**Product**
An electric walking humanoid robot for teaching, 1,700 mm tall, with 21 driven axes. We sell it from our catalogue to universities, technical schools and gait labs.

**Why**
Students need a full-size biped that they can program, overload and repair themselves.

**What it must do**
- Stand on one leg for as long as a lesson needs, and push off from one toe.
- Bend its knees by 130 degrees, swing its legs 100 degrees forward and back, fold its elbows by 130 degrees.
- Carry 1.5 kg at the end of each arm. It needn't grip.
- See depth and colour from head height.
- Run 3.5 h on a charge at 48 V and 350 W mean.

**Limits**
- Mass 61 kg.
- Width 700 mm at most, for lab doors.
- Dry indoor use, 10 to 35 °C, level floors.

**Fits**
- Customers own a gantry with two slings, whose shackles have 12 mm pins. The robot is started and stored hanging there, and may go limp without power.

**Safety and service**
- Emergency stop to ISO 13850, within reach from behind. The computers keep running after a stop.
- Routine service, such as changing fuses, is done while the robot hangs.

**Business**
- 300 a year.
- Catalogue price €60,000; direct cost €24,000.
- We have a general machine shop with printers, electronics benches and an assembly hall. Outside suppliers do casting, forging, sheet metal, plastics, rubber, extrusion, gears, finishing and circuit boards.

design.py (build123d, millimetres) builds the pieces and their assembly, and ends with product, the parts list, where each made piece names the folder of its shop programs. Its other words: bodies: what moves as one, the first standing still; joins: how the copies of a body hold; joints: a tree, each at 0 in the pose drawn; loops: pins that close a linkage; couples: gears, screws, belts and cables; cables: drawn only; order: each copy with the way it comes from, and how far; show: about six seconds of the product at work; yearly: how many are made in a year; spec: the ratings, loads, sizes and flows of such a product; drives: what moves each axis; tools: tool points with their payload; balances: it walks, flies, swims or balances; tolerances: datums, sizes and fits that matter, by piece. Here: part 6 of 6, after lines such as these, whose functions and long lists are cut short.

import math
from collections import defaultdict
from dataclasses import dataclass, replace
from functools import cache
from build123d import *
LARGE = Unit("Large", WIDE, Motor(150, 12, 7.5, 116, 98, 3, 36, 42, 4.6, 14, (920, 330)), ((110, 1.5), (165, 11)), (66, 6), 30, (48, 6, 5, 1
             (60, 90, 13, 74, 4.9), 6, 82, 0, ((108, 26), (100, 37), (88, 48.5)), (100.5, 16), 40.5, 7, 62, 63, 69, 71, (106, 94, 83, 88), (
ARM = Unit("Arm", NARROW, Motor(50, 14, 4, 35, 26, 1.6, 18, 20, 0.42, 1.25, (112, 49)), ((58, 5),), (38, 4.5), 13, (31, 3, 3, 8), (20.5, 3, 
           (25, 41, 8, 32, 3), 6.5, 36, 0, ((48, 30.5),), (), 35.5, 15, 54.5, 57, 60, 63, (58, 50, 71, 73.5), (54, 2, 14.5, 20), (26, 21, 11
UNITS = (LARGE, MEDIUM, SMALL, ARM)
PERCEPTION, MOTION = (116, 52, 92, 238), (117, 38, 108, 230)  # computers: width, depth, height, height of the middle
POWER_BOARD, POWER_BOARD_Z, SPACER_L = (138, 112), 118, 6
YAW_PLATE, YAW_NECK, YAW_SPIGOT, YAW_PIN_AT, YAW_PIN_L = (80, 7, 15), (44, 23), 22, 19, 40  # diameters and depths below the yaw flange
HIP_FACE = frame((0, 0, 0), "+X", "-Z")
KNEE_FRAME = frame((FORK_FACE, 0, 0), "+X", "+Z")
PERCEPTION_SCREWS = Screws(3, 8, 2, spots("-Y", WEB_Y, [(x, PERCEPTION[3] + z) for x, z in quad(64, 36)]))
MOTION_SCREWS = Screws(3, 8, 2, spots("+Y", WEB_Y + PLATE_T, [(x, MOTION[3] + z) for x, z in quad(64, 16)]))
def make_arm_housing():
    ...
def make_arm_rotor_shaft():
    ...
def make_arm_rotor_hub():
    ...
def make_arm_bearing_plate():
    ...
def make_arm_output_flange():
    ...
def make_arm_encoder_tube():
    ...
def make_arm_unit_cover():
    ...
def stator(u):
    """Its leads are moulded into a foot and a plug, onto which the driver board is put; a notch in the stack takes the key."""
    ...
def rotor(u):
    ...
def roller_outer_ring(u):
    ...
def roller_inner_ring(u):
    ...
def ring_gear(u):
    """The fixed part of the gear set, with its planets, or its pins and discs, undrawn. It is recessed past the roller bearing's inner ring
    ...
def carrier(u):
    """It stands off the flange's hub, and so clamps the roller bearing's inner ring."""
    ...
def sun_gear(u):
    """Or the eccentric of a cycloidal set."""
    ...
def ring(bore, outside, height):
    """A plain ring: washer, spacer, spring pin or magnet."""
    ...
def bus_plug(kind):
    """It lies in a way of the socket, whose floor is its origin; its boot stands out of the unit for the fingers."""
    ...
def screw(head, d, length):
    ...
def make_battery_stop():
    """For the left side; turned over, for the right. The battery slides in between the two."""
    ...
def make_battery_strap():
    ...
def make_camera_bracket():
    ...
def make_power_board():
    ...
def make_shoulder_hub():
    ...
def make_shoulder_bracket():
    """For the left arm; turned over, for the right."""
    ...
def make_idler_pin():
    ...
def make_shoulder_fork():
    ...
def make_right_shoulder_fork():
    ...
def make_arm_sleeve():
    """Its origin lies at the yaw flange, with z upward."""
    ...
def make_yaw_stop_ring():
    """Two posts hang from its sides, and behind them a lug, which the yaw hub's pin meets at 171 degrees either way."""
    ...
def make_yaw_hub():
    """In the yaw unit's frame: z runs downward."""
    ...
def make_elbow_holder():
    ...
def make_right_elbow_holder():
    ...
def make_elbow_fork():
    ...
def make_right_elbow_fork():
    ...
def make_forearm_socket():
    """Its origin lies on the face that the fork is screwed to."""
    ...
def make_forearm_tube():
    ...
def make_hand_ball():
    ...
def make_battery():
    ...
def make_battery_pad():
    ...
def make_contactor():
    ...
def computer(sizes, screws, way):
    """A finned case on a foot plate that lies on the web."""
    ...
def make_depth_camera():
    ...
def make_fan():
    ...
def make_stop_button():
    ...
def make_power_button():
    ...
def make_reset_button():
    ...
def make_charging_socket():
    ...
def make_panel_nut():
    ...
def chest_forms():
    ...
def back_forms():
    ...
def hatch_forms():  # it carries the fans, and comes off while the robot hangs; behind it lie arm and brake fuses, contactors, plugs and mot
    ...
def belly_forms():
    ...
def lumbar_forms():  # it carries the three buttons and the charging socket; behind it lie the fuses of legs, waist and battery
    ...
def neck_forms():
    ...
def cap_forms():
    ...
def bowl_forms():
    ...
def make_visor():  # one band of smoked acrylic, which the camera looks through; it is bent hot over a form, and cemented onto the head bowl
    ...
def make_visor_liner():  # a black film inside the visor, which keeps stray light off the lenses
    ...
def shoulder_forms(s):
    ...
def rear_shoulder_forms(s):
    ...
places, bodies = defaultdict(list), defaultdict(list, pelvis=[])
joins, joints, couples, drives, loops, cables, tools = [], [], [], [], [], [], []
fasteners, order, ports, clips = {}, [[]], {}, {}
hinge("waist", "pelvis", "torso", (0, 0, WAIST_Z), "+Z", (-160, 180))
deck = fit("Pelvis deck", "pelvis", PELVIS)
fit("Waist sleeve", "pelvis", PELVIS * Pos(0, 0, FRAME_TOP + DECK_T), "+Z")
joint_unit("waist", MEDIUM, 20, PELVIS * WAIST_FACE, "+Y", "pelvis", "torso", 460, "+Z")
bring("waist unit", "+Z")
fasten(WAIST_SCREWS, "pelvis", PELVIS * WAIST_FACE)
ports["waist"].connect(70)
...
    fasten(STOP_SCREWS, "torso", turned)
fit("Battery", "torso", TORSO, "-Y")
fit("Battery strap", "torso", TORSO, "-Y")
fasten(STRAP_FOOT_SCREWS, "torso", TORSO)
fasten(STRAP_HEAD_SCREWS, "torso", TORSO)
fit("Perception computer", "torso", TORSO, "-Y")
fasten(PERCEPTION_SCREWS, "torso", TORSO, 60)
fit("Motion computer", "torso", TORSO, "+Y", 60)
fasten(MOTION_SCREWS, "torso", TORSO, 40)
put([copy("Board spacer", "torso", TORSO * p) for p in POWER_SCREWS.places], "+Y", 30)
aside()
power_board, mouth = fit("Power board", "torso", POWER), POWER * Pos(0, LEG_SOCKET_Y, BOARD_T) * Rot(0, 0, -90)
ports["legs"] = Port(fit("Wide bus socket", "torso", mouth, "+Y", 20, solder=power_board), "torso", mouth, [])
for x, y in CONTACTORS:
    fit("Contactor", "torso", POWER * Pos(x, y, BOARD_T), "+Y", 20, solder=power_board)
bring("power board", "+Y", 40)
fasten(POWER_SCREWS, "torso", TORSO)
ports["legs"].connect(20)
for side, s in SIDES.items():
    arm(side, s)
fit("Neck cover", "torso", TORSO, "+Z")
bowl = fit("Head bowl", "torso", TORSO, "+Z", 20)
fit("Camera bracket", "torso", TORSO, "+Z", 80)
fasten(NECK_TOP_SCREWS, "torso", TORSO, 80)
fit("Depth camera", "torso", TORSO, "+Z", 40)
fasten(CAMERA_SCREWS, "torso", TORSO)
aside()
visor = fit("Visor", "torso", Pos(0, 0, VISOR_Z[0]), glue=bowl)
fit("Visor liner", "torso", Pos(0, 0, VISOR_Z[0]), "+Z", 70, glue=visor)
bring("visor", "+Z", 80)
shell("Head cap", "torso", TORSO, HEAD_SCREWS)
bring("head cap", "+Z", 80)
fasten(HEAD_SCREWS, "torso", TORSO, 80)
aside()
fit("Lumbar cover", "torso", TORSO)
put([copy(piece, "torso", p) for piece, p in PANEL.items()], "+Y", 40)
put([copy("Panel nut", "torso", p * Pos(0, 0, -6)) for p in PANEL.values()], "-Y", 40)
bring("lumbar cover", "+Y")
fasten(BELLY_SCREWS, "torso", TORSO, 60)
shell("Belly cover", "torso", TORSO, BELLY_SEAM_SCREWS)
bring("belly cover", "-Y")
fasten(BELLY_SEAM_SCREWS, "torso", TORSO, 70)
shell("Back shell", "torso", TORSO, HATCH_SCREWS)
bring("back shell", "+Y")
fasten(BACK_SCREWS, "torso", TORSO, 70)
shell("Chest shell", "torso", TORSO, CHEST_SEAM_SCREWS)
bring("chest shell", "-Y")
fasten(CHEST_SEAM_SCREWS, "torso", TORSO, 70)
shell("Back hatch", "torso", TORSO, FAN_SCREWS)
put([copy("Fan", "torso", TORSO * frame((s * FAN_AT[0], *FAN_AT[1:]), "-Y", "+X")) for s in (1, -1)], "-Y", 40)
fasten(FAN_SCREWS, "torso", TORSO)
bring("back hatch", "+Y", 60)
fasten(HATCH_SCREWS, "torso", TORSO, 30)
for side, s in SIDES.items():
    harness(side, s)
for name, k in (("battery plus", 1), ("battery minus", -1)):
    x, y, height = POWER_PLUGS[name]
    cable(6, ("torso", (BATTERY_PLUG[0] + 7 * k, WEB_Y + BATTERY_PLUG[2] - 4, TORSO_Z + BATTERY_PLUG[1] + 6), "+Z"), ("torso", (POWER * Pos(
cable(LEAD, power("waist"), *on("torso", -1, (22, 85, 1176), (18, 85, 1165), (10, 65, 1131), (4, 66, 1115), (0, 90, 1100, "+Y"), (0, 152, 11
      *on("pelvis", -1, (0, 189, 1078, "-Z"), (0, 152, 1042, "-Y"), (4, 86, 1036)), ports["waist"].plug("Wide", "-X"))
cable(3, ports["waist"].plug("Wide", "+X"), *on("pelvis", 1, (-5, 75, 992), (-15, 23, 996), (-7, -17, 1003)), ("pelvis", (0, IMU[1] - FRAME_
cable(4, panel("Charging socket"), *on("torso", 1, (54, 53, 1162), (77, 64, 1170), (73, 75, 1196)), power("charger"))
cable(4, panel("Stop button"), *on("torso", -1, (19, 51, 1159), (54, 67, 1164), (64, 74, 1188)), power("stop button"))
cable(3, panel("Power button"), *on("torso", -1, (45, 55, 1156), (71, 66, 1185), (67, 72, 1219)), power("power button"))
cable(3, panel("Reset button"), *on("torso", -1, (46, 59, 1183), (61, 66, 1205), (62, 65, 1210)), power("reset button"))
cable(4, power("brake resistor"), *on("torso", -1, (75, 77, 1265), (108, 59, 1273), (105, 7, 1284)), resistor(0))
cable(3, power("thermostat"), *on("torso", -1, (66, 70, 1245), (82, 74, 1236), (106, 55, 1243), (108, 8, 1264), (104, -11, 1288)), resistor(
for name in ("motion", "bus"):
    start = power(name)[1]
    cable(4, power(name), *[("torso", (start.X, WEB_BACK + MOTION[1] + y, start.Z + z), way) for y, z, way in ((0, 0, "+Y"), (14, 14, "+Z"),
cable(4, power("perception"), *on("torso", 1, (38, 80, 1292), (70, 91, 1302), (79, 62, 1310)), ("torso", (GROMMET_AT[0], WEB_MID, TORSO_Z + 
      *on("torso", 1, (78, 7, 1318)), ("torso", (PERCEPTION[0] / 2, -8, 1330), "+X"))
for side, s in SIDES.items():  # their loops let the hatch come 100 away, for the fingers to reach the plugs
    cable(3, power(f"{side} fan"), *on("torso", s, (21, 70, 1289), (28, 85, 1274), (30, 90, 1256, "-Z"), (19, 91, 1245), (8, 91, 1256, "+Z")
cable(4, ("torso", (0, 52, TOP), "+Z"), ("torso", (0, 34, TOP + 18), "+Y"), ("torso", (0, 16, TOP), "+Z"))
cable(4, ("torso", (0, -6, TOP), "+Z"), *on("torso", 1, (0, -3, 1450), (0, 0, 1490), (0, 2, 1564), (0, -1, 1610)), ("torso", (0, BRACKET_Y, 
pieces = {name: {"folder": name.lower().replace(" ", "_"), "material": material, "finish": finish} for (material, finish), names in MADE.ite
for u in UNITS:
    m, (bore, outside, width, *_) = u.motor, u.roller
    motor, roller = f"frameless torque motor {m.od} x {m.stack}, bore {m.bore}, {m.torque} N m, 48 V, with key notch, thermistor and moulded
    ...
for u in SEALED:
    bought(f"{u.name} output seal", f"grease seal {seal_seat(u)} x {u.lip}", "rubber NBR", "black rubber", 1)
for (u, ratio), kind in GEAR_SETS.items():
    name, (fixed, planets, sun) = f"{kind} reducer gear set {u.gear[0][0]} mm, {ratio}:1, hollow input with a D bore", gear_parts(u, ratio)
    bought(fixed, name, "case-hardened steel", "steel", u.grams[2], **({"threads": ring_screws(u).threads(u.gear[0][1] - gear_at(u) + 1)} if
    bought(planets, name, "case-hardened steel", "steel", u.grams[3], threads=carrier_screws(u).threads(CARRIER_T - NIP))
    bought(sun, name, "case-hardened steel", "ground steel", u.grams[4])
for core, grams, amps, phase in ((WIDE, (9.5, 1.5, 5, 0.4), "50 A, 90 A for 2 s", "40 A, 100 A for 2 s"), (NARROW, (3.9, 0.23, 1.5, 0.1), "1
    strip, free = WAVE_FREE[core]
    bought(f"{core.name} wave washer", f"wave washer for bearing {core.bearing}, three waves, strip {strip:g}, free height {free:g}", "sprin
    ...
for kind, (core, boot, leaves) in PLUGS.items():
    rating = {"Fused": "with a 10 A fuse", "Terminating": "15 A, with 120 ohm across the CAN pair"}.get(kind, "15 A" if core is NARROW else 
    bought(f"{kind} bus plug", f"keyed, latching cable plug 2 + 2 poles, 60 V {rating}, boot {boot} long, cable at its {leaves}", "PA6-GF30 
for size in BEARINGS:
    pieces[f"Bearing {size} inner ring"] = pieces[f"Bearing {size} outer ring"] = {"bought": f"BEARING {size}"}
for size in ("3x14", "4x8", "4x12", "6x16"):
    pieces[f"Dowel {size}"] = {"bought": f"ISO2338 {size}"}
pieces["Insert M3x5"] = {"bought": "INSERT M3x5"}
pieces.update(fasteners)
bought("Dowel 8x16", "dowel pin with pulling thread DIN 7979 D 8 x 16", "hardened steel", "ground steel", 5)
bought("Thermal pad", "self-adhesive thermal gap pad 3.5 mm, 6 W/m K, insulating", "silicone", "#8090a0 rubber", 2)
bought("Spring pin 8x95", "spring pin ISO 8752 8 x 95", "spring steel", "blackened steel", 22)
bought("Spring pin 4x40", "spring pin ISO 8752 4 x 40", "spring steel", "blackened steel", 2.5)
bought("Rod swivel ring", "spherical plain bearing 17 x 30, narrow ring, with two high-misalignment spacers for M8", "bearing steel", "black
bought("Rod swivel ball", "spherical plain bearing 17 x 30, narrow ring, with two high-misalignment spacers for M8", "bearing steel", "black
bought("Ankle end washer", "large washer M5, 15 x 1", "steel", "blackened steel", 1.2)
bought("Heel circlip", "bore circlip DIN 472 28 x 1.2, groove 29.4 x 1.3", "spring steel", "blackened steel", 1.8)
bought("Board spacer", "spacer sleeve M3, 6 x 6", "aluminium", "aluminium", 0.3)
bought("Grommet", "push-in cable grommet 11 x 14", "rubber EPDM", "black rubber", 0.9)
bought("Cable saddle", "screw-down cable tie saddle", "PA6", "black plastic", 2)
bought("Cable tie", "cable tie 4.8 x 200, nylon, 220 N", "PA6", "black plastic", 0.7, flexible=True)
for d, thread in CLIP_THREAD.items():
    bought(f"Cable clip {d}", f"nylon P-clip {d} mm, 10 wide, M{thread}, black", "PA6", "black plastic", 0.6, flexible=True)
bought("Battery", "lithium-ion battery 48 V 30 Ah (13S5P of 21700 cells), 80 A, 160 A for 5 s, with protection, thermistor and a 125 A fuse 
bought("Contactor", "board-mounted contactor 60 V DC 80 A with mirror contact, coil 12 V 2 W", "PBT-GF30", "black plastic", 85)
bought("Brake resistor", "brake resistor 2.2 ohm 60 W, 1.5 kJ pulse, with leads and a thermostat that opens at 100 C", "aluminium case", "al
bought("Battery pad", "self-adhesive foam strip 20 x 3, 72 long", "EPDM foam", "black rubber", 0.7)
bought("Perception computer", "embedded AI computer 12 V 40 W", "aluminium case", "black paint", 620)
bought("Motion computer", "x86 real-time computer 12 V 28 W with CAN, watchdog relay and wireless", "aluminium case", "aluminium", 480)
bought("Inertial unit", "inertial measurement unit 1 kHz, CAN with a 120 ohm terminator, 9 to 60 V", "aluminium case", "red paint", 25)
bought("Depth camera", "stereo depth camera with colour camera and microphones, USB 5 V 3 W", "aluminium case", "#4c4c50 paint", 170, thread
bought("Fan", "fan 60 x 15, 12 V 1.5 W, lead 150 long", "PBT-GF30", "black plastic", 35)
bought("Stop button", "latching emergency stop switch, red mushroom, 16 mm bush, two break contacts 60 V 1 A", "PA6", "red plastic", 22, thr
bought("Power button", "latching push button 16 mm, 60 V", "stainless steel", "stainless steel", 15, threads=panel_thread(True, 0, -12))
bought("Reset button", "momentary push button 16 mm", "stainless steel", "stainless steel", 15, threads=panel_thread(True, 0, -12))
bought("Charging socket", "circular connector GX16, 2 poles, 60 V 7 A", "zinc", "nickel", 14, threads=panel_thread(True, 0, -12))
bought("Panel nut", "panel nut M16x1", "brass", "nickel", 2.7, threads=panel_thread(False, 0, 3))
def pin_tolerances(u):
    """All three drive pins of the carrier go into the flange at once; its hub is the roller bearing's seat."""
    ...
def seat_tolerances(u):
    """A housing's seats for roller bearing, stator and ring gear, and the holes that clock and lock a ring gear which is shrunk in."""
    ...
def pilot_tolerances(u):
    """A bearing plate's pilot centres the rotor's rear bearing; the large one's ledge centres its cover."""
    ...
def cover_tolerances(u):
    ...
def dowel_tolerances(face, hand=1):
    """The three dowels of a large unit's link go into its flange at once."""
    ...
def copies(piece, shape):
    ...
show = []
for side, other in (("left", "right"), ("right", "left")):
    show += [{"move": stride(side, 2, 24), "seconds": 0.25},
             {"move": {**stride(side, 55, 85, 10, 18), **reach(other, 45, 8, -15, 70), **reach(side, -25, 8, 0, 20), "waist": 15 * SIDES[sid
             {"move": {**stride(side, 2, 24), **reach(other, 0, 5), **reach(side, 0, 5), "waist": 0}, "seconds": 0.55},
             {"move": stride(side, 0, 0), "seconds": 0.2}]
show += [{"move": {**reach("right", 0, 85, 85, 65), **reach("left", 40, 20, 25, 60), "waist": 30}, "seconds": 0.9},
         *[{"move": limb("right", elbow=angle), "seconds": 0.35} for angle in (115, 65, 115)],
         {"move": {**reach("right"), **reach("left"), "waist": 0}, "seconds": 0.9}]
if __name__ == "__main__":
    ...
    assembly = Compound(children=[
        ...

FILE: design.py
        *copies("Battery pad", make_battery_pad()),  # Battery pad
        *copies("Battery stop", make_battery_stop()),  # Battery stop
        *copies("Battery", make_battery()),  # Battery
        *copies("Battery strap", make_battery_strap()),  # Battery strap
        *copies("Cap screw M4x8, thread lock", screw("cap", 4, 8)),  # Cap screw M4x8, thread lock
        *copies("Perception computer", computer(PERCEPTION, PERCEPTION_SCREWS, -1)),  # Perception computer
        *copies("Motion computer", computer(MOTION, MOTION_SCREWS, 1)),  # Motion computer
        *copies("Board spacer", ring(3.2, 6, SPACER_L)),  # Board spacer
        *copies("Power board", make_power_board()),  # Power board
        *copies("Contactor", make_contactor()),  # Contactor
        *copies("Cap screw M3x12, thread lock", screw("cap", 3, 12)),  # Cap screw M3x12, thread lock
        *copies("Shoulder hub", make_shoulder_hub()),  # Shoulder hub
        *copies("Shoulder bracket", make_shoulder_bracket()),  # Shoulder bracket
        *copies("Arm housing", make_arm_housing()),  # Arm housing
        *copies("Arm crossed roller bearing outer ring", roller_outer_ring(ARM)),  # Arm crossed roller bearing outer ring
        *copies("Arm crossed roller bearing inner ring", roller_inner_ring(ARM)),  # Arm crossed roller bearing inner ring
        *copies("Arm 36 to 1 pin ring", ring_gear(ARM)),  # Arm 36 to 1 pin ring
        *copies("Arm 36 to 1 carrier", carrier(ARM)),  # Arm 36 to 1 carrier
        *copies("Arm 36 to 1 eccentric", sun_gear(ARM)),  # Arm 36 to 1 eccentric
        *copies("Arm motor stator", stator(ARM)),  # Arm motor stator
        *copies("Arm rotor shaft", make_arm_rotor_shaft()),  # Arm rotor shaft
        *copies("Arm rotor hub", make_arm_rotor_hub()),  # Arm rotor hub
        *copies("Arm motor rotor", rotor(ARM)),  # Arm motor rotor
        *copies("Arm bearing plate", make_arm_bearing_plate()),  # Arm bearing plate
        *copies("Arm output flange", make_arm_output_flange()),  # Arm output flange
        *copies("Arm encoder tube", make_arm_encoder_tube()),  # Arm encoder tube
        *copies("Arm unit cover", make_arm_unit_cover()),  # Arm unit cover
        *copies("Cap screw M2x20, thread lock", screw("cap", 2, 20)),  # Cap screw M2x20, thread lock
        *copies("Countersunk screw M3x10, thread lock", screw("flat", 3, 10)),  # Countersunk screw M3x10, thread lock
        *copies("Arm sleeve", make_arm_sleeve()),  # Arm sleeve
        *copies("Yaw stop ring", make_yaw_stop_ring()),  # Yaw stop ring
        *copies("Set screw M4x10, thread lock", screw("set", 4, 10)),  # Set screw M4x10, thread lock
        *copies("Set screw M3x6, thread lock", screw("set", 3, 6)),  # Set screw M3x6, thread lock
        *copies("Shoulder fork", make_shoulder_fork()),  # Shoulder fork
        *copies("Cap screw M3x10, thread lock", screw("cap", 3, 10)),  # Cap screw M3x10, thread lock
        *copies("Yaw hub", make_yaw_hub()),  # Yaw hub
        *copies("Countersunk screw M5x12, thread lock", screw("flat", 5, 12)),  # Countersunk screw M5x12, thread lock
        *copies("Countersunk screw M3x12, thread lock", screw("flat", 3, 12)),  # Countersunk screw M3x12, thread lock
        *copies("Cap screw M3x16, thread lock", screw("cap", 3, 16)),  # Cap screw M3x16, thread lock
        *copies("Idler pin", make_idler_pin()),  # Idler pin
        *copies("Elbow holder", make_elbow_holder()),  # Elbow holder
        *copies("Elbow fork", make_elbow_fork()),  # Elbow fork
        *copies("Right elbow fork", make_right_elbow_fork()),  # Right elbow fork
        *copies("Forearm socket", make_forearm_socket()),  # Forearm socket
        *copies("Countersunk screw M4x16, thread lock", screw("flat", 4, 16)),  # Countersunk screw M4x16, thread lock
        *copies("Forearm tube", make_forearm_tube()),  # Forearm tube
        *copies("Hand ball", make_hand_ball()),  # Hand ball
        *copies("Spring pin 4x40", ring(2.4, 4, YAW_PIN_L)),  # Spring pin 4x40
        *copies("Shoulder cover", shoulder_forms(1).shell()),  # Shoulder cover
        *copies("Rear shoulder cover", rear_shoulder_forms(1).shell()),  # Rear shoulder cover
        *copies("Right shoulder fork", make_right_shoulder_fork()),  # Right shoulder fork
        *copies("Right elbow holder", make_right_elbow_holder()),  # Right elbow holder
        *copies("Right shoulder cover", shoulder_forms(-1).shell()),  # Right shoulder cover
        *copies("Right rear shoulder cover", rear_shoulder_forms(-1).shell()),  # Right rear shoulder cover
        *copies("Neck cover", neck_forms().shell()),  # Neck cover
        *copies("Head bowl", bowl_forms().shell()),  # Head bowl
        *copies("Camera bracket", make_camera_bracket()),  # Camera bracket
        *copies("Depth camera", make_depth_camera()),  # Depth camera
        *copies("Visor", make_visor()),  # Visor
        *copies("Visor liner", make_visor_liner()),  # Visor liner
        *copies("Head cap", cap_forms().shell()),  # Head cap
        *copies("Lumbar cover", lumbar_forms().shell()),  # Lumbar cover
        *copies("Stop button", make_stop_button()),  # Stop button
        *copies("Power button", make_power_button()),  # Power button
        *copies("Reset button", make_reset_button()),  # Reset button
        *copies("Charging socket", make_charging_socket()),  # Charging socket
        *copies("Panel nut", make_panel_nut()),  # Panel nut
        *copies("Belly cover", belly_forms().shell()),  # Belly cover
        *copies("Back shell", back_forms().shell()),  # Back shell
        *copies("Back hatch", hatch_forms().shell()),  # Back hatch
        *copies("Fan", make_fan()),  # Fan
        *copies("Cap screw M3x20, thread lock", screw("cap", 3, 20)),  # Cap screw M3x20, thread lock
        *copies("Chest shell", chest_forms().shell()),  # Chest shell
        *copies("Wide bus plug", bus_plug("Wide")),  # Wide bus plug
        *copies("Angled bus plug", bus_plug("Angled")),  # Angled bus plug
        *copies("Long bus plug", bus_plug("Long")),  # Long bus plug
        *copies("Fused bus plug", bus_plug("Fused")),  # Fused bus plug
        *copies("Narrow bus plug", bus_plug("Narrow")),  # Narrow bus plug
        *copies("Narrow angled bus plug", bus_plug("Narrow angled")),  # Narrow angled bus plug
        *copies("Terminating bus plug", bus_plug("Terminating")),  # Terminating bus plug
    ])

product = {
    "name": "Educational humanoid robot",
    "yearly": 300,
    "pieces": pieces,
    "bodies": dict(bodies),
    "joins": joins,
    # The ranges are the controller's, which also keeps the limbs off each other and off the shells; waist, shoulder pitch and hip yaw have no hard stop.
    "joints": joints,
    "loops": loops,
    "couples": couples,
    "drives": drives,
    "tools": tools,
    "balances": True,
    # Supply: the battery gives 48 V (30 Ah; 80 A, 160 A for 5 s; its own 125 A fuse) by two leads of 8 mm2 to the power board. The charging socket feeds it through a 7 A fuse and a diode.
    # Drives' rail, 48 V 80 A: two contactors in series. With the first, a relay closes and charges the drivers' capacitors through a wirewound resistor and a fuse of its own;
    # the second closes 0.3 s after the rail has reached 85% of the battery's voltage, and the relay opens. The stop button's two contacts break both leads of all three coils.
    # Only the reset button closes them again, and only if both mirror contacts show them open. The motion computer reads the coils' voltage, and its watchdog relay breaks their return.
    # Over 56 V a chopper on the rail sends the braking current into the brake resistor (1.5 kW), also while the contactors are open. That branch has a 10 A fuse, which a
    # chopper that sticks blows within a second; the resistor's thermostat, by a 3 mm cable, breaks the coils' return too.
    # Each leg, 30 A and 90 A for 2 s, slow MAXI fuse 50 A: one 8 mm cable (power and CAN) from unit to unit: hip pitch, hip roll, hip yaw, knee; then, fused with 10 A, 5 mm to the two ankle units.
    # Each arm, 7 A, fuse 10 A: one 5 mm cable (power and CAN) from unit to unit: shoulder pitch, shoulder roll, arm yaw, elbow.
    # Waist, 6 A, fuse 10 A: one 5 mm cable, and on from its second plug to the inertial unit.
    # The motion computer keeps each chain within its current, and their sum within 75 A, and 150 A for 2 s: peak torque and top speed don't come together.
    # In each unit the driver board is plugged onto the stator's phases and thermistor. Two chips on its underside read the rotor's code ring by light, and the output's magnet on the axis.
    # The wide driver gives a phase 33 A, and 100 A for 2 s; the narrow one 7 A, and 21 A for 2 s. The joints have no brakes: the robot hangs from its lifting eyes when it is off.
    # Rails A and B, 12 V 4 A each, from converters with a 5 A fuse of their own at the battery; the power button starts them.
    # Rail A: perception computer, which feeds the camera and its microphones by USB (5 V 0.6 A, up the neck). Rail B: motion computer, both fans, the contactors' coils.
    # The motion computer has the five CAN buses by a 4 mm cable to the power board, and the perception computer by Ethernet.
    # Each bus has 120 ohm at either end: on the power board, and in the last plug of a limb or in the inertial unit.
    # The cables are drawn as they hang at rest; clips hold them at torso, pelvis, hips, thighs, knees and shoulders, with a slack loop over each joint.
    "cables": cables,
    "tolerances": {**{f"{u.name} output flange": pin_tolerances(u) for u in UNITS}, **{f"{u.name} housing": seat_tolerances(u) for u in UNITS},
                   **{f"{u.name} bearing plate": pilot_tolerances(u) for u in UNITS}, "Large unit cover": cover_tolerances(LARGE),
                   "Hip bracket": dowel_tolerances(HIP_FACE), "Right hip bracket": dowel_tolerances(HIP_FACE, -1), "Knee fork": dowel_tolerances(KNEE_FRAME)},
    "order": order[0],
    "show": show,
    "spec": {"size": [592, None, 1701], "grams": 61000, "volts": 48, "watts": 350, "run_hours": 3.5},
}
